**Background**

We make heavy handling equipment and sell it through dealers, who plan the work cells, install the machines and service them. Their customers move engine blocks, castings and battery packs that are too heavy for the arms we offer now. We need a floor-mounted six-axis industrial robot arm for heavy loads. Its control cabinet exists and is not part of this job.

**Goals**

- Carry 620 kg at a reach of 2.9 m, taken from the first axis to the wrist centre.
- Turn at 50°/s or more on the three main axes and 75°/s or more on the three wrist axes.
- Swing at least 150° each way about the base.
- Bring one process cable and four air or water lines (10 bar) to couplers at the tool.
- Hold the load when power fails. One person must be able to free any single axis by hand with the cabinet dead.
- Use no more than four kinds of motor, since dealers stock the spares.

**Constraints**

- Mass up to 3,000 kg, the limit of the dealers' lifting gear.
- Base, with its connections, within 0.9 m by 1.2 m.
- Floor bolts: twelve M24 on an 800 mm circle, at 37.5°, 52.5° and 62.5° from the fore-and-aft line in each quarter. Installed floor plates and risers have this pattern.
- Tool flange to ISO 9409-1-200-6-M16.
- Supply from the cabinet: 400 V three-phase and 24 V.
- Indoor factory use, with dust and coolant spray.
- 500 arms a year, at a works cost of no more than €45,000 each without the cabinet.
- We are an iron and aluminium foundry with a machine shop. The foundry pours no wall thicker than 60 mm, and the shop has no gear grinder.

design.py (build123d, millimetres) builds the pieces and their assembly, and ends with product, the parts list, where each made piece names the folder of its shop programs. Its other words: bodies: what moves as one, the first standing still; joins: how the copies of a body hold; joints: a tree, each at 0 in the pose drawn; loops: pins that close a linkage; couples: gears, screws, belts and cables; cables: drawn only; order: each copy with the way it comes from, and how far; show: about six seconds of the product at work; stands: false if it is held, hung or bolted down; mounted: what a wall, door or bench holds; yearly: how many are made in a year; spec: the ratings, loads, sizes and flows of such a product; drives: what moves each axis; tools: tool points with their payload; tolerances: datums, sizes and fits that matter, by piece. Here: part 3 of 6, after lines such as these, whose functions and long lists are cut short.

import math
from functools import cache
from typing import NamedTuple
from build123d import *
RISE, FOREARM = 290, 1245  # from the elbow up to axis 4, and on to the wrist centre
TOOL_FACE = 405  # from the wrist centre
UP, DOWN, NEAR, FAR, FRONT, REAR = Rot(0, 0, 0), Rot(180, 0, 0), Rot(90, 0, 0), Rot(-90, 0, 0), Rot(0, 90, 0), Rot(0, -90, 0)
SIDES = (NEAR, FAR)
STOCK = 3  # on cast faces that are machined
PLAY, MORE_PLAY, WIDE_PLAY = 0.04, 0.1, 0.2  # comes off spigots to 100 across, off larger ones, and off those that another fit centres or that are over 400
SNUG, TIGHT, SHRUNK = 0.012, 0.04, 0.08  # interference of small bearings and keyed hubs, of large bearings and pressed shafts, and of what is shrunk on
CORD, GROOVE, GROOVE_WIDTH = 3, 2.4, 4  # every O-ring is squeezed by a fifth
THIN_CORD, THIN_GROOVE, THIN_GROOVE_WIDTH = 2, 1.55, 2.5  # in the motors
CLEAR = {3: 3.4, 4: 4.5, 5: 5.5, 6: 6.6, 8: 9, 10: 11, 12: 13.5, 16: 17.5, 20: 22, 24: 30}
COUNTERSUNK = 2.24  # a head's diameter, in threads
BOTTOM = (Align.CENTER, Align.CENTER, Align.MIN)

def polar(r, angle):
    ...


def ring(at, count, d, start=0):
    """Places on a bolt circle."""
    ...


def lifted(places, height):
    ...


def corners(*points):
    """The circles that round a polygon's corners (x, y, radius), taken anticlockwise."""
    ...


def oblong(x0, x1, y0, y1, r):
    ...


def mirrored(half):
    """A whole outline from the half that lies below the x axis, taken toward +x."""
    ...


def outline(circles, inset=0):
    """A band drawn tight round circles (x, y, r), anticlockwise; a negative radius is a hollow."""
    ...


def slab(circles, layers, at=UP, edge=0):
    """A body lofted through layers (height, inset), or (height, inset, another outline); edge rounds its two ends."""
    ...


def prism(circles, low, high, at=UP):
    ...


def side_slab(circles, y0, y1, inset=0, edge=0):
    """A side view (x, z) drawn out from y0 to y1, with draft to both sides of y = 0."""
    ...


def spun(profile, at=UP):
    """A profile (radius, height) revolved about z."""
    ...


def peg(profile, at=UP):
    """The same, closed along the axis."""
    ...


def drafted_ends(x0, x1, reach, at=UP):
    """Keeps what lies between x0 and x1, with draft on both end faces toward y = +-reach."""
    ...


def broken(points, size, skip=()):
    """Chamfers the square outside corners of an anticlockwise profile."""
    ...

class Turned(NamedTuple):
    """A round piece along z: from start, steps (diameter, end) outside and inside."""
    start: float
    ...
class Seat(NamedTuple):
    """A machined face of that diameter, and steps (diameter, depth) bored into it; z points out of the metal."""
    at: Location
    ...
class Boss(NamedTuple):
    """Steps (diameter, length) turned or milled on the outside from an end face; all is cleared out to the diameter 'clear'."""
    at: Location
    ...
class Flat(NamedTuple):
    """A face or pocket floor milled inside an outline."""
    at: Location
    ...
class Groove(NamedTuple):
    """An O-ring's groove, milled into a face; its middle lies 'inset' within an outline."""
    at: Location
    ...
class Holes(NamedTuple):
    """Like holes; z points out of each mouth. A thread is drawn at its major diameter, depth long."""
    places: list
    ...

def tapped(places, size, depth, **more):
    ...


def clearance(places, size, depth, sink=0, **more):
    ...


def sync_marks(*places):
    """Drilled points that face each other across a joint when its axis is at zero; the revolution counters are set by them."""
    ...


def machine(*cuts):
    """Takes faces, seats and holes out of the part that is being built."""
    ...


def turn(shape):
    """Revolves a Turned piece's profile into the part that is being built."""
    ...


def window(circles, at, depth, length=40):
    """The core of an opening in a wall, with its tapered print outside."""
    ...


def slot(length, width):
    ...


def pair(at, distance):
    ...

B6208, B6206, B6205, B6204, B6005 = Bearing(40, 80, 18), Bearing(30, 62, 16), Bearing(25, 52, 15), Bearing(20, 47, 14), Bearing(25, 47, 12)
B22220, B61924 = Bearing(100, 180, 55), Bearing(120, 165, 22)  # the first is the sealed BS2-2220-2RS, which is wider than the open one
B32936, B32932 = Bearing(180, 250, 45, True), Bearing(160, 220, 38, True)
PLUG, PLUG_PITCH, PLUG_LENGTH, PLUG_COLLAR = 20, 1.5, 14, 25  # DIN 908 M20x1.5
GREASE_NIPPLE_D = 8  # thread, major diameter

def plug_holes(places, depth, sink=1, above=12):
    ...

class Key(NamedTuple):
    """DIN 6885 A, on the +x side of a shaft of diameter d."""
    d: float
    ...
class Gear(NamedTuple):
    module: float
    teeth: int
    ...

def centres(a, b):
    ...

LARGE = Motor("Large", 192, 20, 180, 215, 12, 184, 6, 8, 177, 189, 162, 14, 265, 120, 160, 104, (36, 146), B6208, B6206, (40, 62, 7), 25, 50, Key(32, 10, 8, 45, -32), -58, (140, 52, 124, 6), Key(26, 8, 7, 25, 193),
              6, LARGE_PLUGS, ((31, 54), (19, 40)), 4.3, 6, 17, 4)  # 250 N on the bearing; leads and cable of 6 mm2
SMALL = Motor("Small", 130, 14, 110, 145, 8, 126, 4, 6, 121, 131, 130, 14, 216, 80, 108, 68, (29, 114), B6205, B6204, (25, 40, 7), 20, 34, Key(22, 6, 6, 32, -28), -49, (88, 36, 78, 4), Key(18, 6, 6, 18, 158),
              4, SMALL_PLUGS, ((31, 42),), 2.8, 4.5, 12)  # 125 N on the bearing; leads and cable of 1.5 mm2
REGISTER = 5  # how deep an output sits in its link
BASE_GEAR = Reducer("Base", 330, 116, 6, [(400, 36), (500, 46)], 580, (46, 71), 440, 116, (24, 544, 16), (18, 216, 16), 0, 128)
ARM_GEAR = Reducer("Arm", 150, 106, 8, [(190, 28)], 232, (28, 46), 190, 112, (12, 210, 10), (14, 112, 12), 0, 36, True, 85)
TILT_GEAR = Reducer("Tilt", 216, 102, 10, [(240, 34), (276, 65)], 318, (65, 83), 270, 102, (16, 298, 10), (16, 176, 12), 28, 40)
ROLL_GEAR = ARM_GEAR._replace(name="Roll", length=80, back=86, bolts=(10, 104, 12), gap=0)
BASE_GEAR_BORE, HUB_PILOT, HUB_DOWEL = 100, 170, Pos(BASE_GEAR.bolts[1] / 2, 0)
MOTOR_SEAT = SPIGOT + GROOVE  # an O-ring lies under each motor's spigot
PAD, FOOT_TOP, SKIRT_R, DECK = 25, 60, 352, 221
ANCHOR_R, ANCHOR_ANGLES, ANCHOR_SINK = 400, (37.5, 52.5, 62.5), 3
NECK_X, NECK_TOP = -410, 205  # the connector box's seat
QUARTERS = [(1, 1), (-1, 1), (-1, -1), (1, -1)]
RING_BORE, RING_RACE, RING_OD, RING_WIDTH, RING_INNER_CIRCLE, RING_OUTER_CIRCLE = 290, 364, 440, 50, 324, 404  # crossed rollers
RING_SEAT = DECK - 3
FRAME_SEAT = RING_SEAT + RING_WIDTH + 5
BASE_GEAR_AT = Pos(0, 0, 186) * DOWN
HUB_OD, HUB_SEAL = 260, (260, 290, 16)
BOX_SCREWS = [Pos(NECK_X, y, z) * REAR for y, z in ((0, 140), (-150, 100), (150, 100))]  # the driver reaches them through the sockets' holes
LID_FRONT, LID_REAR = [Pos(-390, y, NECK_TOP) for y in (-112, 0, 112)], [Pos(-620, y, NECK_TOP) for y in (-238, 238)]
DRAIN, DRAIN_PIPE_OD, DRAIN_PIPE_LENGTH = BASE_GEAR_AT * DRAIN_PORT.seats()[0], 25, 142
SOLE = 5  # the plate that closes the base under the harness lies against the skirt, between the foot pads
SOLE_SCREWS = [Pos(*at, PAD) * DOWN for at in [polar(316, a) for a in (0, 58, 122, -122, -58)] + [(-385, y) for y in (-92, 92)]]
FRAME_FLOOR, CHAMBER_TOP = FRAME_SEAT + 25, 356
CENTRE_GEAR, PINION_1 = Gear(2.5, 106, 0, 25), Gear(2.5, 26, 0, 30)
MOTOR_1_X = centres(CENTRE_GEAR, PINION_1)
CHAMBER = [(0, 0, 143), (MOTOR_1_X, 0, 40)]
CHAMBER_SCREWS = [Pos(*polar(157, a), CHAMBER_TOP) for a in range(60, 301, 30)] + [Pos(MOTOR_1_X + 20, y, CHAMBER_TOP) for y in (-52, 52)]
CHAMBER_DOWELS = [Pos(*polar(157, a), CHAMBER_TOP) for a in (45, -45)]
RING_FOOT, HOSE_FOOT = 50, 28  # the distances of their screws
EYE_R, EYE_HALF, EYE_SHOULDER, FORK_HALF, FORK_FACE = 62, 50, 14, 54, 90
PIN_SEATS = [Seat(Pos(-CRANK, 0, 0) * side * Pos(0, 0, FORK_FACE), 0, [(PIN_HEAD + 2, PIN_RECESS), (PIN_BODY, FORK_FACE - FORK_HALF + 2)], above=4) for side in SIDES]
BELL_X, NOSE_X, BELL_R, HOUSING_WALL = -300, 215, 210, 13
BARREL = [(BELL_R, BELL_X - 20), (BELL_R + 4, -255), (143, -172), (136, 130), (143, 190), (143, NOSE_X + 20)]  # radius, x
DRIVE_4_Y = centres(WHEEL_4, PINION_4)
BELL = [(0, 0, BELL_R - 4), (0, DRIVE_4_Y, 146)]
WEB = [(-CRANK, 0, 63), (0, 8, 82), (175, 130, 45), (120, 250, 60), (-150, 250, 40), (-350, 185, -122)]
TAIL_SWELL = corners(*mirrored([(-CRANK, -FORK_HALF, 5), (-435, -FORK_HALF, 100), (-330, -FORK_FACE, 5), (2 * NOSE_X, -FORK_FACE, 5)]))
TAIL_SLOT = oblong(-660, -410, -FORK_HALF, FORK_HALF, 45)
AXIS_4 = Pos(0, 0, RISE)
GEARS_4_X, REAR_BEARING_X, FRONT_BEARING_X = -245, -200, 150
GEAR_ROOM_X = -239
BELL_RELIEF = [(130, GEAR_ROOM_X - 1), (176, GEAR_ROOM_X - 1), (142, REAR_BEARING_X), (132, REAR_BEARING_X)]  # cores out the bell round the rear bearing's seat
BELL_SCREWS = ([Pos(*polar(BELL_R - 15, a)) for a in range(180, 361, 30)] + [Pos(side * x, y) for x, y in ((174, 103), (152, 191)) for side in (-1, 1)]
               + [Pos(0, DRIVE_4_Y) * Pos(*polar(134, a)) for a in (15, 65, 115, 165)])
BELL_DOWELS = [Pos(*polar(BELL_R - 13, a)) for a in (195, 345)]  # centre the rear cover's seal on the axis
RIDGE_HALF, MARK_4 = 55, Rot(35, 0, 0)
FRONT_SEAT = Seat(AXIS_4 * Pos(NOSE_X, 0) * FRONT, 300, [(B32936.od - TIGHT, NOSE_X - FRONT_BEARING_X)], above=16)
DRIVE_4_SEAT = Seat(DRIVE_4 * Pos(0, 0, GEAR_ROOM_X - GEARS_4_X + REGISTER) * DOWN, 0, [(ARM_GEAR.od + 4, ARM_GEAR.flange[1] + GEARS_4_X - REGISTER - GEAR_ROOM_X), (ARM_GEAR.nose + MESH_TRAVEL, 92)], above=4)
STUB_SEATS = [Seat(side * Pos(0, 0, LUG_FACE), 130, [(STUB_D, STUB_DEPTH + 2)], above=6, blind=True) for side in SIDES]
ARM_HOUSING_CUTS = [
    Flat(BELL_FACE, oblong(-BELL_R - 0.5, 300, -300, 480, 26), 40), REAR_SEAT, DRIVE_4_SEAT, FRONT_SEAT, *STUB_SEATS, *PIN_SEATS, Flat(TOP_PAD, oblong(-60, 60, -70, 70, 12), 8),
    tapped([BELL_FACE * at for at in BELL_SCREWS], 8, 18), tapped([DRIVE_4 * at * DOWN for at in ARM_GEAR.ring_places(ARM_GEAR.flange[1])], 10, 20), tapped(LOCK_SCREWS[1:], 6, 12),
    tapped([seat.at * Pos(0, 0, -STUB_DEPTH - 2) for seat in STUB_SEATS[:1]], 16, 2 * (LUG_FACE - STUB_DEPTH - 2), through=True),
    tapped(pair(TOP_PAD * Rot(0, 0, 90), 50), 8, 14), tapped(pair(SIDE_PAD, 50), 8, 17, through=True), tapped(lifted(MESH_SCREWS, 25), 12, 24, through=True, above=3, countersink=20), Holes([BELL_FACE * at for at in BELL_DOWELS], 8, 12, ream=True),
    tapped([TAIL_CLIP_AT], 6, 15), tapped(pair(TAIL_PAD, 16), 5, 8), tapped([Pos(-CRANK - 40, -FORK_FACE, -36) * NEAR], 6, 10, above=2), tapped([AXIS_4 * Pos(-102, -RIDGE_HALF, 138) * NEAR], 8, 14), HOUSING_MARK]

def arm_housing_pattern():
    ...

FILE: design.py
@cache
def arm_housing_cores():
    with BuildPart() as gear_room:
        add(prism([(x, y, r - 24) for x, y, r in BELL], BELL_X - 60, GEAR_ROOM_X, AXIS_4 * FRONT) & drafted_ends(BELL_X - 40, 0, 400, AXIS_4))
        add(peg([(B32932.od / 2 - STOCK, GEAR_ROOM_X - 1), (B32932.od / 2 - STOCK, REAR_BEARING_X - STOCK), (102, REAR_BEARING_X - STOCK), (102, -191), (128, -178), (128, -150), (124, 30), (96, 44), (96, 56), (123, 70), (122, 120), (116, 135), (116, FRONT_BEARING_X + 10)], AXIS_4 * FRONT))
        add([peg([(28, GEAR_ROOM_X - 1), (22, -200)], AXIS_4 * Pos(0, DRIVE_4_Y / 2, z) * FRONT) for z in (-110, 110)])
        add(spun(BELL_RELIEF, AXIS_4 * FRONT) & prism(oblong(-BELL_R, BELL_R, -BELL_R, DRIVE_4_Y / 2, 5), BELL_X, 0, AXIS_4 * FRONT))
        add([FRONT_SEAT._replace(blind=True).core(), DRIVE_4_SEAT._replace(steps=[DRIVE_4_SEAT.steps[0], (ARM_GEAR.nose, 56)]).core(10)])
    with BuildPart() as room:
        add(side_slab(WEB, HOUSING_WALL - FORK_FACE, FORK_FACE - HOUSING_WALL, inset=HOUSING_WALL))
        add(prism(TAIL_SWELL, -100, 400), mode=Mode.INTERSECT)
        add([peg([(r - 1, x) for r, x in BARREL], AXIS_4 * FRONT), peg([(56, -100), (56, -32), (26, -14), (26, 14), (56, 32), (56, 100)], NEAR)], mode=Mode.SUBTRACT)
        add(side_slab(corners((-620, -110, 10), (-70, -110, 10), (-70, -40, 10), (-620, -20, 10)), -FORK_HALF, FORK_HALF) - prism(oblong(-250, -205, -90, -56, 5), -FORK_FACE, FORK_FACE, NEAR))
        add(prism(TAIL_SLOT, -50, 100))
        add(slab(slot(150, 80), [(-40, 0), (20, 0), (30, 38)], Pos(150, 0, 40) * Rot(0, 45, 0) * FRONT))
        add([window(slot(162, 44), Pos(-36, 0, 146) * side * Pos(0, 0, FORK_FACE), 20) for side in SIDES] + [seat.core() for seat in PIN_SEATS + STUB_SEATS])
    return [gear_room.part, room.part]


def make_arm_housing():
    with BuildPart() as housing:
        add(arm_housing_pattern())
        add(arm_housing_cores(), mode=Mode.SUBTRACT)
        machine(*ARM_HOUSING_CUTS)
    return housing.part


# ---------------------------------------------------------------- rear cover and cable guide, on the bell's face
REAR_SEAL, REAR_COVER_HIGH, GUIDE_R, GUIDE_LENGTH = (110, 130, 12), 45, 118, 78
GUIDE_WALL, GUIDE_CIRCLE, SLEEVE_OD, GUIDE_FLOOR = 4, 172, 10, 5
SLEEVE = Turned(0, [(SLEEVE_OD, GUIDE_FLOOR), (13.5, GUIDE_FLOOR + 1)], [(7, GUIDE_FLOOR + 1)], 0.2)
GUIDE_SCREWS = ring(Pos(0, 0, REAR_COVER_HIGH), 4, GUIDE_CIRCLE, 45)
REAR_PLUGS = [Pos(x, DRIVE_4_Y, 22) for x in (-85, 85)]
REAR_COVER_BORE = Seat(Pos(0, 0, REAR_COVER_HIGH), 330, [(REAR_SEAL[1], REAR_SEAL[2] + 1), (REAR_SEAL[1] - 12, 26)], above=6)
REAR_COVER_GROOVE = Groove(Rot(0, 180, 0), BELL, 19.5)
REAR_COVER_CUTS = [Flat(DOWN, oblong(-260, 260, -420, 260, 20)), REAR_COVER_BORE, clearance(lifted(BELL_SCREWS, 20), 8, 20, sink=8, above=20), tapped(GUIDE_SCREWS, 6, 12), plug_holes(REAR_PLUGS, 14), REAR_COVER_GROOVE,
                   Holes([at * DOWN for at in BELL_DOWELS], 8, 10, ream=True)]


@cache
def rear_cover_pattern():
    with BuildPart() as cover:
        add(peg([(BELL_R, -STOCK), (BELL_R - 1, 12), (170, REAR_COVER_HIGH - 4), (150, REAR_COVER_HIGH + STOCK)]))
        add(slab(BELL, [(-STOCK, 0), (22, 1)], edge=(0, 8)))
    return cover.part

def rear_cover_cores():
    with BuildPart() as core:
        add(slab([(x, y, r - 24) for x, y, r in BELL], [(-30, 3), (-STOCK, 0), (10, 0)]))
        add([peg([(181, 0), (181, 14), (162, 31), (125, 33), (112, 24), (80, 24)]), REAR_COVER_BORE.core()])
    return [core.part]


def make_rear_cover():
    with BuildPart() as cover:
        add(rear_cover_pattern())
        add(rear_cover_cores(), mode=Mode.SUBTRACT)
        machine(*REAR_COVER_CUTS)
    return cover.part


def guide_hollow():
    """The room under the guide's shell, with the slits for the cable straps."""
    r, high = GUIDE_R - GUIDE_WALL, GUIDE_LENGTH - GUIDE_WALL
    with BuildPart() as hollow:
        add(spun([(0, 0), (r, 0), (r - 3.2, high - 19), (r - 8, high - 7), (r - 19, high), (65.5, high), (65, high - 8), (0, high - 8)]))
        add([peg([(10.5, 0), (13, GUIDE_LENGTH)], at) for at in ring(UP, 4, GUIDE_CIRCLE, 45)], mode=Mode.SUBTRACT)
        add([slab(oblong(r - 14, r + 14, -5.5, 5.5, 4), [(0, 0), (high - 20, 3)], Rot(0, 0, a)) for a in (-160, -108, -72, -20, 20, 72, 108, 160)])
    return hollow.part


def make_cable_guide():
    r, high = GUIDE_R, GUIDE_LENGTH
    with BuildPart() as guide:
        add(spun([(0, 0), (r, 0), (r - 3.2, high - 22), (r - 9, high - 8), (r - 22, high), (64, high), (61, high - 3), (60.6, high - 12), (0, high - 12)]))
        add(guide_hollow(), mode=Mode.SUBTRACT)
        add([peg([(SLEEVE_OD / 2 - TIGHT, -1), (SLEEVE_OD / 2 - TIGHT, GUIDE_FLOOR), (7, GUIDE_FLOOR), (9, high + 1)], at) for at in ring(UP, 4, GUIDE_CIRCLE, 45)], mode=Mode.SUBTRACT)
    return guide.part


# ---------------------------------------------------------------- arm tube, along z from the elbow's plane
TUBE_REAR, TUBE_FRONT, TUBE_R, TUBE_FLANGE_R, TUBE_PILOT = -250, 565, 90, 132, 170
TUBE_FLANGE, TUBE_CIRCLE, WHEEL_CIRCLE, TUBE_NECK, TUBE_RELIEF = 19, 236, 134, 212, 5
# Every sixth place on the wheel's circle takes a hardened dowel, driven in with retaining compound; the three alone bear the drive's peak torque, at 220 MPa of shear
WHEEL_PLACES = ring(DOWN, 18, WHEEL_CIRCLE)
WHEEL_SCREWS, WHEEL_DOWELS = [at for k, at in enumerate(WHEEL_PLACES) if k % 6], WHEEL_PLACES[::6]
WHEEL_DOWEL, WHEEL_DOWEL_DEPTH = (16, 60), 24
FRONT_SEAL = (220, 250, 15)
TUBE_PROFILE = [(40, TUBE_REAR - 5.5), (84, TUBE_REAR - 2), (84, -190), (89, -175), (89, 135), (93, 145), (93, 188), (113, 192), (113, 212), (139, 214), (139, 228), (132, 231), (100, 246), (TUBE_R + 2, 262), (TUBE_R, 300), (TUBE_R, 520), (100, TUBE_FRONT - TUBE_FLANGE - 4.5),
                (TUBE_FLANGE_R + STOCK, TUBE_FRONT - TUBE_FLANGE - 1.5), (TUBE_FLANGE_R + STOCK, TUBE_FRONT + 2), (TUBE_PILOT / 2 + STOCK, TUBE_FRONT + REGISTER + 2), (60, TUBE_FRONT + REGISTER + 5)]
TUBE_ROOM = [(46, TUBE_REAR - 60), (47, TUBE_REAR - 8), (47, -210), (70, -165), (74, 130), (76, 250), (76, 520), (68, 545), (68, TUBE_FRONT + 12), (66, TUBE_FRONT + 60)]
TUBE_PAD = Pos(0, -TUBE_R - 4, 495) * NEAR * Rot(0, 0, 90)
TUBE_CLAMP_AT, TUBE_CLAMP_WALL = Pos(0, 70, 470) * NEAR, 24  # the front end of the length over which axis 4 twists the harness
TUBE_CLAMP_SCREW = TUBE_CLAMP_AT * DOWN * Pos(0, 0, TUBE_CLAMP_WALL)
TUBE_SCREWS = ring(Pos(0, 0, TUBE_FRONT - TUBE_FLANGE) * DOWN, 24, TUBE_CIRCLE, 7.5)
TUBE_CUTS = [Boss(Pos(0, 0, TUBE_REAR) * DOWN, 290, [(B32932.bore + TIGHT, REAR_BEARING_X + 5 - TUBE_REAR), (172, FRONT_BEARING_X - 5 - TUBE_REAR), (B32936.bore + TIGHT, FRONT_BEARING_X + B32936.width - TUBE_REAR), (FRONT_SEAL[0], NOSE_X + 2 - TUBE_REAR), (274, 235 - TUBE_REAR)]),
             Boss(Pos(0, 0, TUBE_FRONT + REGISTER), 290, [(TUBE_PILOT - MORE_PLAY, REGISTER), (2 * TUBE_FLANGE_R, TUBE_FLANGE + 10)]),
             clearance(TUBE_SCREWS, 12, TUBE_FLANGE), tapped(lifted(WHEEL_SCREWS, -TUBE_REAR), 12, 24), Holes(lifted(WHEEL_DOWELS, -TUBE_REAR), WHEEL_DOWEL[0], WHEEL_DOWEL_DEPTH + 2, ream=True),
             tapped(pair(TUBE_PAD, 24), 8, 9), clearance(lifted([TUBE_CLAMP_SCREW], 2), 8, TUBE_CLAMP_WALL + 2, sink=2), sync_marks(REAR * MARK_4 * Pos(NOSE_X + 8, -137) * NEAR)]


@cache
def tube_pattern():
    with BuildPart() as tube:
        add(peg(TUBE_PROFILE))
        add([slab(slot(50, 26), [(-12, -2), (0, 0)], TUBE_PAD), peg([(15, -12), (13, 2)], TUBE_CLAMP_SCREW)])
    return tube.part


def tube_cores():
    return [peg(TUBE_ROOM) - peg([(16, -12), (13, 0)], TUBE_CLAMP_AT)]


def make_tube():
    with BuildPart() as tube:
        add(tube_pattern())
        add(tube_cores(), mode=Mode.SUBTRACT)
        add(spun([(TUBE_NECK / 2, -TUBE_RELIEF), (145, -TUBE_RELIEF), (145, 0), (TUBE_NECK / 2, 0)], Pos(0, 0, TUBE_FRONT - TUBE_FLANGE)), mode=Mode.SUBTRACT)
        machine(*TUBE_CUTS)
    return tube.part


# ---------------------------------------------------------------- wrist housing and its covers, about the wrist centre
WRIST_BACK = TUBE_FRONT - FOREARM
FLANK_X, FLANK_R = -110, 1000


def oval(nose, flank, tail_x, tail):
    """An outline of four arcs: round the wrist centre, the two flanks (flank is their half height), and the tail."""
    return [(0, 0, nose), (FLANK_X, flank - FLANK_R, FLANK_R), (tail_x, 0, tail), (FLANK_X, FLANK_R - flank, FLANK_R)]


OVAL, CROWN = oval(193, 190, -490, 118), oval(78, 76, -470, 55)
WAIST, FAR_OVAL = oval(197, 195, -478, 134), oval(168, 173, -450, 116)
COVER_Y, FAR_Y, WRIST_GAP, WRIST_WALL, GEAR_FLOOR, TILT_Y = 190, 172, 140, 13, 177, 100
PINION_5, IDLER_5, WHEEL_5 = Gear(2.5, 40, 0, 22), Gear(2.5, 92, 0, 26), Gear(2.5, 80, 0, 22)
IDLER_X = -centres(IDLER_5, WHEEL_5)
MOTOR_5_X, MOTOR_5_Y, GEARS_5_Y = IDLER_X - centres(PINION_5, IDLER_5), 155, 203
WRIST_NOTCH = corners(*mirrored([(-200, 0, 40), (-400, -230, 10), (240, -230, 10)]))
COVER_SCREW_COUNT, COVER_RIM, COVER_HIGH = 35, 18, 68


def round_rim(circles, inset, count):
    """Evenly spaced places round such an outline, the first at its rear tip."""
    rim = outline(circles, inset)
    start = rim.param_at_point((circles[2][0] - circles[2][2] + inset, 0))
    return [Pos(rim.position_at((start + k / count) % 1)) for k in range(count)]


COVER_FACE, FAR_FACE = NEAR * Pos(0, 0, COVER_Y), FAR * Pos(0, 0, FAR_Y)
COVER_SCREWS, FAR_SCREWS = round_rim(OVAL, COVER_RIM, COVER_SCREW_COUNT), round_rim(FAR_OVAL, 11, 14)
COVER_DOWELS, COVER_JACKS = ([round_rim(OVAL, COVER_RIM, 2 * COVER_SCREW_COUNT)[k] for k in places] for places in ((29, 41), (9, 61)))
TILT_GEAR_AT, MOTOR_5_AT = NEAR * Pos(0, 0, TILT_Y), Pos(MOTOR_5_X, -MOTOR_5_Y) * FAR
WRIST_BEARING_Y = WRIST_GAP + 6
TILT_GEAR_SEAT = Seat(NEAR * Pos(0, 0, GEAR_FLOOR), 0, [(TILT_GEAR.od + 4, GEAR_FLOOR - TILT_Y - TILT_GEAR.flange[0]), (TILT_GEAR.spigot(), GEAR_FLOOR - WRIST_GAP + 2)], above=COVER_Y - GEAR_FLOOR + 1)
WRIST_SUPPORT_SEAT = Seat(FAR_FACE, 0, [(B61924.od - SNUG, FAR_Y - WRIST_BEARING_Y + 1), (B61924.od - 10, FAR_Y - WRIST_GAP + 2)], above=4)  # the reducer locates the axis; this bearing finds its own place
WRIST_PILOT = Seat(Pos(WRIST_BACK, 0) * REAR, 2 * TUBE_FLANGE_R + 16, [(TUBE_PILOT, REGISTER + 2)], above=14)
IDLER_AT = Pos(IDLER_X, 0) * NEAR * Pos(0, 0, GEAR_FLOOR + 7)
WRIST_BUFFER = (30, 30, 8, 10)  # diameter, height, stud and its length; the turning disc meets it just past the range of axis 5
WRIST_BUFFERS = [Pos(-300, 0, side * 115) * Rot(0, -side * 41, 0) * FRONT for side in (-1, 1)]
WRIST_CLIP_AT = FAR_FACE * Pos(-150, -92) * Rot(0, 0, 90)  # holds the outer end of the coil of cables that axis 5 winds
NECK_PAD = Pos(WRIST_BACK + 36, -TUBE_FLANGE_R - 4, 16) * NEAR
WRIST_MARK = sync_marks(Pos(OVAL[0][2] + 0.8, -WRIST_GAP - 10) * FRONT)
WRIST_CUTS = [
    Flat(COVER_FACE, oblong(-640, 230, -230, 230, 20), 8), Flat(FAR_FACE, oblong(-610, 230, -230, 230, 20), 8), TILT_GEAR_SEAT, WRIST_SUPPORT_SEAT, WRIST_PILOT,
    Seat(MOTOR_5_AT, 176, [(SMALL.pilot, MOTOR_SEAT)], above=6), Seat(IDLER_AT, 56, [(B6005.bore, 30)], above=12, blind=True),
    tapped([COVER_FACE * at for at in COVER_SCREWS], 10, 21), Holes([COVER_FACE * at for at in COVER_DOWELS], 10, 14, ream=True), tapped([FAR_FACE * at for at in FAR_SCREWS], 6, 12),
    tapped([TILT_GEAR_AT * at for at in TILT_GEAR.ring_places(TILT_GEAR.flange[0])], 10, 15),
    tapped([MOTOR_5_AT * at for at in SMALL.bolts()], 8, 15), tapped(ring(WRIST_PILOT.at, 24, TUBE_CIRCLE, 7.5), 12, 24), tapped(WRIST_BUFFERS, 8, WRIST_WALL + 3, through=True, sink=(32, 1), above=4),
    tapped([WRIST_CLIP_AT], 6, 14), tapped([NECK_PAD], 6, 10), WRIST_MARK]


def wrist_body(inset):
    return slab(OVAL, [(-FAR_Y - STOCK, inset, FAR_OVAL), (-140, inset - 14, FAR_OVAL), (0, inset, WAIST), (COVER_Y + STOCK, inset)], NEAR)


@cache
def wrist_housing_pattern():
    with BuildPart() as wrist:
        add(peg([(TUBE_FLANGE_R, WRIST_BACK - 20), (TUBE_FLANGE_R + 1, -590), (TUBE_FLANGE_R - 6, -480), (100, -400)], FRONT) & drafted_ends(WRIST_BACK - STOCK, 0, 140))
        add([wrist_body(0), slab(oblong(-9, 9, -16, 16, 5), [(-12, 0), (0, 0.5)], NECK_PAD)])
    return wrist.part


@cache
def wrist_housing_cores():
    behind_notch = corners(*mirrored([(-700, -260, 10), (-445, -260, 10), (-217, 0, 50)]))
    with BuildPart() as room:
        add(wrist_body(WRIST_WALL) & prism(behind_notch, -FAR_Y + 22, MOTOR_5_Y - STOCK, NEAR))
        add(peg([(30, -20), (26, 60)], IDLER_AT * DOWN), mode=Mode.SUBTRACT)
        add(spun([(0, WRIST_BACK - 60), (76, WRIST_BACK - 48), (TUBE_PILOT / 2 - STOCK, WRIST_BACK), (TUBE_PILOT / 2 - STOCK, WRIST_BACK + 35), (116, WRIST_BACK + 55), (118, -590), (112, -490), (0, -490)], FRONT))
        add(window([(MOTOR_5_X, 0, 106), (MOTOR_5_X - 110, 0, 55)], FAR_FACE * Pos(0, 0, STOCK), 40))
        add(window([(x, y, r - 32) for x, y, r in OVAL], COVER_FACE * Pos(0, 0, STOCK), COVER_Y + STOCK - GEAR_FLOOR, 25) - peg([(27, -20), (25, STOCK)], IDLER_AT))
        add([side_slab(WRIST_NOTCH, -WRIST_GAP, WRIST_GAP), TILT_GEAR_SEAT.core(10), WRIST_SUPPORT_SEAT.core(), peg([(42, -30), (42, 10)], MOTOR_5_AT)])
    return [room.part]


def make_wrist_housing():
    with BuildPart() as wrist:
        add(wrist_housing_pattern())
        add(wrist_housing_cores(), mode=Mode.SUBTRACT)
        machine(*WRIST_CUTS)
    return wrist.part


COVER_MARKS = [(MOTOR_5_X, 88), (-205, 114), (0, 90)]  # shallow rounds over the three gears
COVER_PLUGS = [Pos(72, -104, 52), Pos(-428, 84, 52)]
COVER_HOLES = [(-392, 35), (-370, -35), (-222, 32), (-190, -33), (-138, 41), (-138, -39), (-478, 10), (-478, -10)]
OVAL_COVER_GROOVE = Groove(DOWN, OVAL, 27.5)
OVAL_COVER_CUTS = [Flat(DOWN, oblong(-640, 230, -230, 230, 20)), Holes(lifted(COVER_SCREWS, 30), CLEAR[10], 30, through=True, sink=(24, 17), above=6),
                   Holes([at * DOWN for at in COVER_DOWELS], 10, 28, through=True, ream=True), plug_holes(COVER_PLUGS, 30, sink=8, above=8), tapped([Pos(x, y, COVER_HIGH) for x, y in COVER_HOLES], 6, 10), OVAL_COVER_GROOVE,
                   tapped([at * DOWN for at in COVER_JACKS], 10, 28, through=True)]


@cache
def oval_cover_pattern():
    with BuildPart() as cover:
        add(slab(OVAL, [(-STOCK, 0), (13, 0.5), (21, 7), (48, 56), (COVER_HIGH, 0, CROWN)]))
        add([peg([(d / 2 - 2, COVER_HIGH - 4), (d / 2 + 1, COVER_HIGH + 2)], Pos(x, 0)) for x, d in COVER_MARKS], mode=Mode.SUBTRACT)
        add([peg([(14, COVER_HIGH - 6), (17, COVER_HIGH + 2)], at) for at in ring(UP, 3, 152)], mode=Mode.SUBTRACT)
    return cover.part


def oval_cover_cores():
    with BuildPart() as core:
        add(slab(OVAL, [(-30, 35), (-STOCK, 32), (5, 32), (10, 38), (25, 38), (39, 60), (COVER_HIGH - 12, 2, CROWN)]))
        add([peg([(9, COVER_HIGH - 19), (11, COVER_HIGH)], Pos(x, y)) for x, y in COVER_HOLES] + [peg([(17, -26), (20, 10)], at) for at in COVER_PLUGS], mode=Mode.SUBTRACT)
    return [core.part]


def make_oval_cover():
    with BuildPart() as cover:
        add(oval_cover_pattern())
        add(oval_cover_cores(), mode=Mode.SUBTRACT)
        machine(*OVAL_COVER_CUTS)
    return cover.part


CABLE_COVER_HIGH, GROMMET_HOLE = 54, 80
WRIST_RING_AT, HOSE_OUTLET = Pos(-310, 0, CABLE_COVER_HIGH) * Rot(0, 0, 90), Pos(-445, 0, CABLE_COVER_HIGH)
CABLE_COVER_GROOVE = Groove(DOWN, FAR_OVAL, 17.1, THIN_GROOVE, THIN_GROOVE_WIDTH)  # between the screws and the cover's inner wall
CABLE_COVER_CUTS = [Flat(DOWN, oblong(-640, 230, -230, 230, 20)), clearance(lifted(FAR_SCREWS, 16), 6, 16, sink=6, above=14), tapped(pair(WRIST_RING_AT, RING_FOOT), 8, 16, through=True), CABLE_COVER_GROOVE]


@cache
def cable_cover_pattern():
    with BuildPart() as cover:
        add(slab(FAR_OVAL, [(-STOCK, 0), (10, 0.5), (40, 30), (CABLE_COVER_HIGH, 56)]))
    return cover.part


def cable_cover_cores():
    with BuildPart() as core:
        add(slab(FAR_OVAL, [(-30, 23), (-STOCK, 20), (18, 20), (34, 35), (CABLE_COVER_HIGH - 7, 58)]))
        add([peg([(10, -16), (12, 0)], at) for at in pair(WRIST_RING_AT, RING_FOOT)], mode=Mode.SUBTRACT)
        add(peg([(GROMMET_HOLE / 2, -14), (GROMMET_HOLE / 2, 0), (GROMMET_HOLE / 2 - 2, 25)], HOSE_OUTLET))
    return [core.part]


def make_cable_cover():
    with BuildPart() as cover:
        add(cable_cover_pattern())
        add(cable_cover_cores(), mode=Mode.SUBTRACT)
        machine(*CABLE_COVER_CUTS)
    return cover.part


# ---------------------------------------------------------------- tilt housing, about the wrist centre
DISC_SEAT, TILT_NOSE, TILT_NOSE_R, TILT_HUB_R, TILT_FAR = 232, 208, 133, 120, 128
DRIVE_6 = Pos(DISC_SEAT, 0) * REAR
TILT_NOSE_SEAT = Seat(Pos(TILT_NOSE, 0) * FRONT, 280, [(ROLL_GEAR.od + 4, TILT_NOSE - DISC_SEAT + ROLL_GEAR.flange[1]), (ROLL_GEAR.nose, 80)], above=14)
TILT_SUPPORT_SEAT = Seat(FAR * Pos(0, 0, TILT_FAR), 176, [(B61924.bore, 66)], above=6)
TILT_SUPPORT_SCREWS = ring(TILT_SUPPORT_SEAT.at, 6, 140)
TILT_MARK = sync_marks(Pos(TILT_NOSE - 8, 0.5 - TILT_NOSE_R) * NEAR)  # for axes 5 and 6
TILT_PAD = 12  # under the nose
# the reducer's two oil plugs are reached and taken out through these
TILT_PORTS = [plug_holes([DRIVE_6 * port * Pos(0, 0, wall)], wall, sink=6, above=2) for port, wall in zip(ROLL_GEAR.oil_ports().places, (TILT_NOSE_R - ROLL_GEAR.nose / 2 + pad for pad in (TILT_PAD, 0)))]
NOSE_THREADS = tapped([Rot(-angle, 0, 0) * Pos(170, 0, 1 - TILT_NOSE_R) * DOWN for angle in (22, 34, 46)], 5, 7, above=2)  # for the calibration sensor
TILT_CUTS = [Seat(NEAR * Pos(0, 0, TILT_Y + REGISTER), 2 * TILT_HUB_R + 4, [(TILT_GEAR.output, REGISTER)], above=6), TILT_NOSE_SEAT, TILT_SUPPORT_SEAT,
             tapped(TILT_GEAR.bolt_places(TILT_GEAR_AT), 12, 19), tapped([DRIVE_6 * at * DOWN for at in ROLL_GEAR.ring_places(ROLL_GEAR.flange[1])], 10, 20), tapped(TILT_SUPPORT_SCREWS, 6, 14), *TILT_PORTS, NOSE_THREADS, TILT_MARK]


@cache
def tilt_housing_pattern():
    with BuildPart() as tilt:
        add(peg([(100, 0), (104, 116), (TILT_NOSE_R - 2, 142), (TILT_NOSE_R, TILT_NOSE + 20)], FRONT) & drafted_ends(0, TILT_NOSE + STOCK, 150))
        add(peg([(80, -TILT_FAR - STOCK), (84, -100), (TILT_HUB_R - 16, -78), (TILT_HUB_R + 2, 0), (TILT_HUB_R - 1, TILT_Y + REGISTER + STOCK)], NEAR))
        add(side_slab(oblong(122, TILT_NOSE - 8, -TILT_NOSE_R - TILT_PAD, -100, 5), -30, 30))
    return tilt.part


@cache
def tilt_housing_cores():
    with BuildPart() as core:
        add([peg([(52, -90), (76, -58), (78, -45), (78, 112)], Pos(0, 5) * FRONT), peg([(70, 90), (90, 106), (90, 135)], FRONT)])
        add([TILT_NOSE_SEAT.core(), TILT_SUPPORT_SEAT.core(), peg([(55, 50), (55, TILT_Y + 8), (52, TILT_Y + 40)], NEAR)])
    return [core.part]


def make_tilt_housing():
    with BuildPart() as tilt:
        add(tilt_housing_pattern())
        add(tilt_housing_cores(), mode=Mode.SUBTRACT)
        machine(*TILT_CUTS)
    return tilt.part


# ---------------------------------------------------------------- turning disc, along z from the wrist centre
DISC_REAR, DISC_R, DISC_FLOOR = 212, 127, 254
ISO_CIRCLE, ISO_PILOT, ISO_PIN = 200, 125, 12  # ISO 9409-1-200-6-M16
DISC_WINDOWS = [Rot(0, 0, a) * Pos(0, 0, 315) * FRONT * Pos(0, 0, DISC_R) for a in (-108, 30)]
TOOL_SCREWS, TOOL_PIN = ring(Pos(0, 0, TOOL_FACE), 6, ISO_CIRCLE, 30), Pos(-ISO_CIRCLE / 2, 0, TOOL_FACE)
DISC_BACK = Seat(Pos(0, 0, DISC_REAR) * DOWN, 2 * DISC_R + 12, [(236, DISC_SEAT - REGISTER - DISC_REAR), (ROLL_GEAR.output, DISC_SEAT - DISC_REAR)], above=6)
DISC_MARK = sync_marks(Pos(0, -125, DISC_SEAT) * NEAR)
DISC_PAD = Rot(0, 0, -25) * Pos(DISC_R - 8, 0, 320) * FRONT  # a cast flat with a thread for the calibration pin
DISC_CUTS = [DISC_BACK, Seat(Pos(0, 0, TOOL_FACE), 2 * DISC_R + 12, [(ISO_PILOT, 42)], above=6), clearance(ROLL_GEAR.bolt_places(Pos(0, 0, DISC_FLOOR + 2)), 12, DISC_FLOOR + 2 - DISC_SEAT, sink=2),
             tapped(TOOL_SCREWS, 16, 24), Holes([TOOL_PIN], ISO_PIN, 14, ream=True), tapped([DISC_PAD], 6, 9, through=True), DISC_MARK]


@cache
def turning_disc_pattern():
    with BuildPart() as disc:
        add(peg([(DISC_R - 12, DISC_REAR - 20), (DISC_R + 2, 250), (DISC_R - 3, 262), (DISC_R - 6, 372), (DISC_R - 2, 380), (DISC_R - 3, TOOL_FACE + 20)]))
        add(drafted_ends(DISC_REAR - 2, TOOL_FACE + 2, 130, REAR), mode=Mode.INTERSECT)
        add(slab(oblong(-40, 40, -50, 50, 8), [(0, 0), (8, -10)], DISC_PAD), mode=Mode.SUBTRACT)
    return disc.part


def turning_disc_cores():
    r = ISO_PILOT / 2 - STOCK
    prints = [side_slab(oblong(x - 56, x + 56, z - 50, z + 50, 30), *sorted((0, y + math.copysign(45, y)))) - peg([(DISC_R - 9, 200), (DISC_R - 9, 400)]) - turning_disc_pattern() for x, y, z in (at.position for at in DISC_WINDOWS)]
    with BuildPart() as core:
        add([peg([(GROMMET_HOLE / 2, -40), (GROMMET_HOLE / 2, 2)], at) for at in DISC_WINDOWS])
        add(prints)
        add(spun([(0, DISC_REAR - 55), (108, DISC_REAR - 40), (115, DISC_REAR - STOCK), (115, DISC_SEAT - REGISTER - STOCK), (30, DISC_SEAT - REGISTER - STOCK), (30, DISC_FLOOR + 2), (98, DISC_FLOOR + 2), (110, 268), (110, 352), (98, 365), (r, 365), (r, TOOL_FACE + STOCK), (r - 4, TOOL_FACE + 40), (0, TOOL_FACE + 48)]))
    return [core.part]


def make_turning_disc():
    with BuildPart() as disc:
        add(turning_disc_pattern())
        add(turning_disc_cores(), mode=Mode.SUBTRACT)
        machine(*DISC_CUTS)
    return disc.part


# ---------------------------------------------------------------- on and in the base
PAD_OUTLINE = [(*polar(ANCHOR_R, a), 42) for a in ANCHOR_ANGLES]
BOX_BACK, BOX_HALF, BOX_FLARE, BOX_WALL, BOX_PAD, LID = -625, 258, 20, 6, 15, 3
BOX_FLOOR = 9.5  # thick enough to feed the posts that stand on it
BOX_FACE = Pos(BOX_BACK, 0, 100) * REAR
POWER_AT, WRIST_POWER_AT, SIGNAL_AT, PROCESS_AT = (BOX_FACE * Pos(at) for at in ((-28, 0), (28, 0), (0, -150), (0, 150)))
SOCKET_DEPTH = 22
BASE_SOCKETS = [(25, SIGNAL_AT), (32, PROCESS_AT)]
POWER_SCREWS, POWER_FLANGE = [Pos(16 * sx, 65 * sy) for sx, sy in QUARTERS], 5  # bulkhead housing of size 24 B: four M4 at 130 x 32
BOARD_Z, BOARD, BOARD_CORNER, BOARD_HOLE = 46, 1.6, 3, 3.2
MEASURING_BOARD, BRAKE_BOARD = (150, 100), (130, 70)
MEASURING_AT, BRAKE_AT, BATTERY_AT = Pos(-545, -150, BOARD_Z) * Rot(0, 0, 90), Pos(-565, 170, BOARD_Z) * Rot(0, 0, 90), Pos(-490, 165, BOARD_Z) * Rot(0, 0, 90)
BATTERY, BATTERY_EARS = (62, 36, 34), 76
# Each of the first six buttons opens one brake while it is held together with the seventh, so that no single fault holds a brake open
BUTTONS = [Pos(x, BOX_HALF - 3, z) * FAR for z, row in ((165, (-500, -545, -590)), (130, (-500, -545, -590)), (95, (-545,))) for x in row]
BUTTON_THREAD, BUTTON_PITCH, BUTTON_DEPTH, BUTTON_TRAVEL = 16, 1, 26, 2.5
BOX_RIM = corners(*mirrored([(-612, -228, 10), (-596, -244, 10), (-473, -244, 46), (-423, -205, 10)]))  # the lid's seal runs round it, inside the screws
BOX_GROOVE, LID_CORD = Groove(Pos(0, 0, NECK_TOP), BOX_RIM, -6), 3.5
BOX_CLIP, HARNESS_CLIP, BRANCH_CLIP, ARM_CLIP, TAIL_CLIP, WRIST_CLIP, CLIP_BAND = 50, 48, 35, 28, 38, 19, 3  # each clip's lining closes on its packed bundle
EARTH_POST, BOX_CLIP_AT = Pos(-545, 82, BOARD_Z) * Rot(0, 0, 180), Pos(-452, BOX_CLIP / 2 + 10, 60) * Rot(0, 0, 90)


def board_holes(size):
    return [Pos(sx * (size[0] / 2 - 5), sy * (size[1] / 2 - 5)) for sx in (-1, 0, 1) for sy in (-1, 1)]


def box_plan(back):
    return corners(*mirrored([(back, -BOX_HALF, 14), (-468, -BOX_HALF, 60), (NECK_X + 5.5, -208, 10)]))


BOX_POSTS = [at * hole for at, size in ((MEASURING_AT, MEASURING_BOARD), (BRAKE_AT, BRAKE_BOARD)) for hole in board_holes(size)] + pair(BATTERY_AT, BATTERY_EARS)
LID_OUTLINE = corners(*mirrored([(BOX_BACK - BOX_FLARE - 1, -BOX_HALF - 1, 14), (-468, -BOX_HALF - 1, 60), (NECK_X, -212, 30), (-366, -178, 10)]))
BOX_DRAIN = tapped([Pos(-450, -150, PAD) * DOWN], PLUG, BOX_FLOOR, pitch=PLUG_PITCH, through=True, sink=(32, 1))  # its plug lets condensed water out
BOX_CUTS = [Flat(Pos(0, 0, NECK_TOP), oblong(-680, -380, -280, 280, 12)), Flat(Pos(NECK_X, 0, 115) * FRONT, oblong(-110, 110, -240, 240, 12)),
            tapped(lifted(BOX_POSTS, 2), 3, 11, sink=(16, 2)), tapped(LID_REAR, 5, 12), clearance([at * DOWN for at in BOX_SCREWS], 10, BOX_PAD),
            *[tapped([at * Pos(0, 0, 4)], d, 20, pitch=1.5, through=True, sink=(d + 12, 4), above=8) for d, at in BASE_SOCKETS],
            *[Flat(at, oblong(-25, 25, -76, 76, 12), 8) for at in (POWER_AT, WRIST_POWER_AT)], tapped([at * screw for at in (POWER_AT, WRIST_POWER_AT) for screw in POWER_SCREWS], 4, 14, through=True),
            tapped(lifted(BUTTONS, 3), BUTTON_THREAD, 15, pitch=BUTTON_PITCH, through=True, sink=(26, 3)), tapped(lifted([EARTH_POST], 2), 5, 12, sink=(20, 2)), tapped(lifted([BOX_CLIP_AT], 2), 6, 13, sink=(20, 2)),
            BOX_GROOVE, BOX_DRAIN]


@cache
def box_pattern():
    with BuildPart() as box:
        add(slab(box_plan(BOX_BACK - 4), [(PAD, 3.6), (150, 1.1), (188, 0.4, box_plan(BOX_BACK - BOX_FLARE)), (NECK_TOP + STOCK, 0, box_plan(BOX_BACK - BOX_FLARE))], edge=(5, 0)))
    return box.part


def box_cores():
    inner = corners(*mirrored([(BOX_BACK + 3, -BOX_HALF, 14), (-472, -BOX_HALF, 60), (NECK_X - 4, -212, 14)]))
    with BuildPart() as core:
        add(slab(inner, [(PAD + BOX_FLOOR, BOX_WALL + 3.6), (NECK_TOP - 14, BOX_WALL + 1.5)], edge=(3, 0)))
        add([peg([(5.5, -20), (5, 1)], at) for at in BOX_POSTS] + [peg([(4, -50), (13, -25), (11, 0)], at) for at in LID_REAR] + [peg([(16, 0), (12, BOX_PAD)], at) for at in BOX_SCREWS], mode=Mode.SUBTRACT)
        add([peg([(15, -11), (17, 0)], at) for at in BUTTONS], mode=Mode.SUBTRACT)
        add(slab(BOX_RIM, [(NECK_TOP - 15, 0), (NECK_TOP + STOCK, 0), (NECK_TOP + 40, 2.5)]))
        add([peg([(10, PAD + 1 - at.position.Z), (8, 1)], at) for at in (EARTH_POST, BOX_CLIP_AT)], mode=Mode.SUBTRACT)
        add(slab(oblong(NECK_X - 30, NECK_X + 40, -108, 108, 12), [(50, 3.6), (NECK_TOP + STOCK, 0)]) - Solid.make_box(37.5, 300, 100, Plane((NECK_X - 30.5, -150, 122))))
        add([prism(oblong(-18, 18, -55, 55, 3), -20, 8, at) for at in (POWER_AT, WRIST_POWER_AT)])
        add(slab(oblong(BOX_BACK - 18, BOX_BACK + 6, -61, 61, 5), [(50, 3), (190, 0)]) - box_pattern())
    return [core.part]


def make_connector_box():
    with BuildPart() as box:
        add(box_pattern())
        add(box_cores(), mode=Mode.SUBTRACT)
        machine(*BOX_CUTS)
    return box.part


class Plate(NamedTuple):
    """A laser-cut piece: outline, thickness and holes (x, y, diameter)."""
    circles: list
    thickness: float
    holes: list


def plate_holes(places, d):
    return [(at.position.X, at.position.Y, d) for at in places]


FOOT_PAD = Plate(PAD_OUTLINE, PAD, [])  # welded to the floor plate of the foundation
PAD_THREADS = tapped([Pos(x, y, PAD) for x, y, _ in PAD_OUTLINE], 24, PAD, through=True)
BOX_LID = Plate(LID_OUTLINE, LID, plate_holes(LID_FRONT + LID_REAR, CLEAR[5]))
BOTTOM_PLATE = Plate([(0, 0, 338), (-324, 131, -10), (-398, 111, 10), (-398, -111, 10), (-324, -131, -10)], SOLE, [])
BOTTOM_PLATE_HOLES = clearance([Pos(0, 0, -PAD) * at for at in SOLE_SCREWS], 6, SOLE, countersink=round(COUNTERSUNK * 6, 1))
RETAINER = Plate([(0, 0, 114)], 6, [(0, 0, B22220.od - 16), *plate_holes(ring(UP, 6, 206), CLEAR[6])])
HOLDER_RING_AT = Pos(97, -10, 8)
HOLDER_PLATE = Plate(corners((-18, -40, 12), (30, -40, 12), (160, -32, 10), (160, 12, 10), (30, 40, 12), (-18, 40, 12)), 8, plate_holes(pair(Rot(0, 0, 90), 50), CLEAR[8]))
HOLDER_THREADS = tapped(pair(HOLDER_RING_AT, RING_FOOT), 8, 8, through=True)


def make_plate(plate, *cuts):
    with BuildPart() as piece:
        with BuildSketch():
            if len(plate.circles) > 1:
                add(Face(outline(plate.circles)))
            else:
                Circle(plate.circles[0][2])
            for x, y, d in plate.holes:
                with Locations((x, y)):
                    Circle(d / 2, mode=Mode.SUBTRACT)
        extrude(amount=plate.thickness)
        machine(*cuts)
    return piece.part


def make_board(size):
    return make_plate(Plate(oblong(-size[0] / 2, size[0] / 2, -size[1] / 2, size[1] / 2, BOARD_CORNER), BOARD, plate_holes(board_holes(size), BOARD_HOLE)))


def make_battery():
    with BuildPart() as battery:
        Box(*BATTERY, align=BOTTOM)
        fillet(battery.edges().filter_by(Axis.X).group_by(Axis.Z)[-1], 12)
        Box(BATTERY_EARS + 10, 14, 2, align=BOTTOM)
        with Locations(pair(UP, BATTERY_EARS)):
            Hole(CLEAR[3] / 2)
    return battery.part


def make_power_socket():
    with BuildPart() as socket:
        add(prism(oblong(-22, 22, -70, 70, 4), 0, POWER_FLANGE))
        add([prism(oblong(-21, 21, -60, 60, 5), 0, 29), prism(oblong(-17, 17, -52, 52, 3), -SOCKET_DEPTH, 0)])
        add(prism(oblong(-18, 18, -56, 56, 3), 12, 30), mode=Mode.SUBTRACT)
        machine(clearance(lifted(POWER_SCREWS, POWER_FLANGE), 4, POWER_FLANGE))
    return socket.part


def make_base_socket(d):
    with BuildPart() as socket:
        add(spun([(0, -SOCKET_DEPTH), (d / 2 - 3, -SOCKET_DEPTH), (d / 2 - 3, -12), (d / 2, -12), (d / 2, 0), (d / 2 + 5, 0), (d / 2 + 5, 6), (d / 2 + 1, 6), (d / 2 + 1, 30), (d / 2 - 2, 30), (d / 2 - 2, 14), (0, 14)]))
        with Locations((d / 2 - 2, 0, 14)):
            Box(3, 3, 16, align=BOTTOM)  # the plug's key
    return socket.part


@cache
def make_buffer(d, height, stud, length):
    with BuildPart() as buffer:
        add(peg([(stud / 2, -length), (stud / 2, 0), (d / 2, 0), (d / 2, height - 3), (d / 2 - 3, height)]))
    return buffer.part

def make_button_body():
    """The collar stands round the button, so that nothing presses it by chance."""
    r = BUTTON_THREAD / 2
    with BuildPart() as body:
        add(spun([(0, -BUTTON_DEPTH), (r - 1, -BUTTON_DEPTH), (r - 1, -15), (r, -15), (r, 0), (11, 0), (11, 9), (9, 9), (9, 2), (6.1, 2), (6.1, -3), (0, -3)]))
    return body.part


def make_button_cap():
    with BuildPart() as cap:
        add(peg([(6, -0.5), (6, 3), (5, 4)]))
    return cap.part


def make_drain_pipe():
    with BuildPart() as pipe:
        turn(Turned(-12, [(PLUG, 0), (DRAIN_PIPE_OD, DRAIN_PIPE_LENGTH)], [(12, DRAIN_PIPE_LENGTH - 14), (PLUG, DRAIN_PIPE_LENGTH)]))
        with BuildSketch(Plane.XY.offset(DRAIN_PIPE_LENGTH - 14)):
            RegularPolygon(6.1, 6, major_radius=False)
        extrude(amount=-12, mode=Mode.SUBTRACT)
    return pipe.part


def clip_eye(d):
    """The middle of a P-clip's loop, from its screw; the cables run along y."""
    return Pos(-d / 2 - 10, 0, d / 2 + CLIP_BAND)


def make_clip(d):
    x, _, z = clip_eye(d).position
    with BuildPart() as clip:
        with BuildSketch(Plane.XZ):
            with Locations((x, z + 0.1)):
                Circle(z)
            with Locations((x, 0)):
                Rectangle(8 - x, CLIP_BAND, align=(Align.MIN, Align.MIN))
            with Locations((x, z + 0.1)):
                Circle(d / 2, mode=Mode.SUBTRACT)
        extrude(amount=7.5, both=True)
        Hole(CLEAR[6] / 2, 2 * CLIP_BAND)
    return clip.part


TUBE_CLAMP_THREAD = tapped([DOWN], 8, 16)


def make_tube_clamp():
    """Its stem holds the loop on the tube's axis; the cables run along y."""
    high = TUBE_CLAMP_AT.position.Y
    with BuildPart() as clamp:
        Cylinder(7, high - TAIL_CLIP / 2 - 1, align=BOTTOM)
        with BuildSketch(Plane.XZ):
            with Locations((0, high)):
                Circle(TAIL_CLIP / 2 + CLIP_BAND)
                Circle(TAIL_CLIP / 2, mode=Mode.SUBTRACT)
        extrude(amount=10, both=True)
        machine(TUBE_CLAMP_THREAD)
    return clamp.part


# ---------------------------------------------------------------- axis 1
HUB_LOW, HUB_SPIGOT = BASE_GEAR_AT.position.Z, HUB_PILOT + TIGHT
# The crossed roller ring alone carries the frame, and the reducer has no main bearings. Ring and hub are pressed into two bores that the frame gets in one set-up,
# and the hub into the reducer's output, which so runs true with the ring. The case settles round it in the base, and is tightened last.
HUB = Turned(HUB_LOW - REGISTER, [(HUB_SPIGOT, HUB_LOW), (HUB_OD, FRAME_SEAT), (HUB_SPIGOT, FRAME_SEAT + REGISTER)], [(150, FRAME_SEAT + REGISTER)], 1, (HUB_OD, FRAME_SEAT, 5.5, 1))
HUB_HOLES = [clearance(BASE_GEAR.bolt_places(Pos(0, 0, FRAME_SEAT)), 16, FRAME_SEAT - HUB_LOW), Holes([Pos(0, 0, HUB_LOW) * HUB_DOWEL * DOWN], 10.2, 14)]
GEARS_1_Z, GEAR_COVER_TOP = 320, CHAMBER_TOP + 22
CENTRE_KEY = Key(120, 12, 8, 21, GEARS_1_Z + CENTRE_GEAR.high / 2)
MOTOR_1_AT = Pos(MOTOR_1_X, 0, GEAR_COVER_TOP) * Rot(0, 0, 90)
PIPE_OD, PIPE_BORE, PIPE_LOW, PIPE_SEAL = 96, 82, 68, (95, 115, 13)
SLEEVE_LOW = HUB_LOW - BASE_GEAR.length + 2
PIPE = Turned(PIPE_LOW, [(PIPE_SEAL[0], 100), (PIPE_OD - WIDE_PLAY, GEAR_COVER_TOP), (130, GEAR_COVER_TOP + 6)], [(PIPE_BORE, GEAR_COVER_TOP + 6)], 1.5, (PIPE_SEAL[0], PIPE_LOW, 3.5, -1))
# A bell mouth of slippery plastic lines each end of the pipe; its barb snaps into a groove, and the harness passes 7 clear of it.
MOUTH_BORE, MOUTH_FLANGE, MOUTH_BARB, PIPE_GROOVE = 73, 3, 0.5, (12, 4, 0.8)  # the groove: from the end, width and depth
PIPE_ENDS = [Pos(0, 0, PIPE_LOW), Pos(0, 0, PIPE.outside[-1][1]) * DOWN]
PIPE_SCREWS = ring(Pos(0, 0, GEAR_COVER_TOP), 3, 114, 60)
PIPE_HOLES = [clearance(lifted(PIPE_SCREWS, 6), 6, 6)]
GEAR_COVER_PLUG, PINION_1_HOLE = Pos(-110, 0, GEAR_COVER_TOP), PINION_1.tip() + 6
HARNESS_BRACKET_AT, BRANCH_BRACKET_AT = (Pos(20, 98 * side, GEAR_COVER_TOP) * Rot(0, 0, 90 * side) for side in (1, -1))
HARNESS_FOOT = 26
BRACKET_SCREWS = [screw for at in (HARNESS_BRACKET_AT, BRANCH_BRACKET_AT) for screw in pair(at * Rot(0, 0, 90), HARNESS_FOOT)]
GEAR_COVER_OUTLINE = [(0, 0, 172), (MOTOR_1_X + 80, -80, 20), (MOTOR_1_X + 80, 80, 20)]
GEAR_COVER_GROOVE = Groove(Pos(0, 0, CHAMBER_TOP) * DOWN, CHAMBER, -5)
GEAR_COVER_CUTS = [Flat(Pos(0, 0, CHAMBER_TOP) * DOWN, oblong(-200, 300, -200, 200, 20)), Flat(Pos(0, 0, GEAR_COVER_TOP), oblong(-200, 300, -200, 200, 20)),
                   Seat(Pos(0, 0, GEAR_COVER_TOP), 110, [(PIPE_OD + 7, GROOVE), (PIPE_OD, 24)], above=1), Seat(MOTOR_1_AT, 196, [(LARGE.pilot, MOTOR_SEAT), (PINION_1_HOLE, 24)], above=1),
                   clearance(lifted(CHAMBER_SCREWS, 22), 8, 22, sink=13), Holes(lifted(CHAMBER_DOWELS, 22), 8, 22, through=True, ream=True), tapped(PIPE_SCREWS, 6, 12),
                   tapped([MOTOR_1_AT * at for at in LARGE.bolts()], 12, 22, through=True), plug_holes([GEAR_COVER_PLUG], 22), GEAR_COVER_GROOVE, tapped(BRACKET_SCREWS, 8, 22, through=True)]
INNER_RING_THREADS = tapped(ring(Pos(0, 0, RING_SEAT) * DOWN, 24, RING_INNER_CIRCLE), 12, 30)
OUTER_RING_HOLES = clearance(ring(Pos(0, 0, FRAME_SEAT - RING_WIDTH) * DOWN, 24, RING_OUTER_CIRCLE, 7.5), 12, RING_WIDTH, sink=13)
RING_SEAL, RING_SEALS = (RING_RACE - 4 - MORE_PLAY, RING_RACE + 8, 5), [Pos(0, 0, FRAME_SEAT - RING_WIDTH + 1), Pos(0, 0, RING_SEAT + RING_WIDTH - 1) * DOWN]  # a lip on each side of the rollers
LIP_PRELOAD = 0.8  # how far the inner ring bends each lip back
RING_HOLES = [Rot(0, 0, 15 * k) * Pos(RING_OD / 2, 0, 252) * FRONT for k in range(24)]
GREASED = (4, 10)  # these two, on the far side, go on to the raceway and take nipples
RING_NIPPLES = tapped([RING_HOLES[k] for k in GREASED], GREASE_NIPPLE_D, 9, pitch=1, sink=(14, 1))


def make_turned(shape, *cuts):
    with BuildPart() as piece:
        turn(shape)
        machine(*cuts)
    return piece.part


def make_cable_pipe():
    start, width, depth = PIPE_GROOVE
    with BuildPart() as pipe:
        turn(PIPE)
        with Locations(*lifted(PIPE_ENDS, start)):
            Cylinder(PIPE_BORE / 2 + depth, width, align=BOTTOM, mode=Mode.SUBTRACT)
        machine(*PIPE_HOLES)
    return pipe.part


def make_bell_mouth():
    """The pipe's end lies on z = 0; six slits let its barb spring in."""
    r, inner, catch, end = (PIPE_BORE - WIDE_PLAY) / 2, MOUTH_BORE / 2, PIPE_GROOVE[0] + 0.1, PIPE_GROOVE[0] + 3.5
    with BuildPart() as mouth:
        add(spun([(inner, -MOUTH_FLANGE), (r + 5, -MOUTH_FLANGE), (r + 5, 0), (r, 0), (r, catch), (r + MOUTH_BARB, catch), (r + MOUTH_BARB, catch + 1), (r - 0.5, end), (r - 2, end), (inner, 6)]))
        fillet(mouth.edges().filter_by(GeomType.CIRCLE).group_by(Axis.Z)[0].sort_by(SortBy.RADIUS)[0], 8)
        with Locations((0, 0, 5.5)), PolarLocations(r, 6):
            Box(12, 1.5, end, align=BOTTOM, mode=Mode.SUBTRACT)
    return mouth.part


def make_slewing_inner():
    z, r = RING_SEAT, RING_SEAL[0] / 2
    with BuildPart() as inner:
        add(spun(broken([(RING_BORE / 2, z), (r, z), (r, z + 15), (r + 12.1, z + 27), (r, z + 39), (r, z + RING_WIDTH), (RING_BORE / 2, z + RING_WIDTH)], 1)))
        machine(INNER_RING_THREADS)
    return inner.part


def make_slewing_outer():
    z, r, seat, low = RING_SEAT, RING_RACE / 2, RING_SEAL[1] / 2, FRAME_SEAT - RING_WIDTH
    lower, upper = (at.position.Z for at in lifted(RING_SEALS, RING_SEAL[2]))
    with BuildPart() as outer:
        add(spun(broken([(seat, low), (RING_OD / 2, low), (RING_OD / 2, FRAME_SEAT), (seat, FRAME_SEAT), (seat, upper), (r, upper), (r, z + 37.1), (r + 10.1, z + 27), (r, z + 16.9), (r, lower), (seat, lower)], 1)))
        machine(OUTER_RING_HOLES, Holes([at for k, at in enumerate(RING_HOLES) if k not in GREASED], 8, 5), RING_NIPPLES)
        machine(Holes(RING_NIPPLES.places, 4, RING_OD / 2 - r, through=True))
    return outer.part
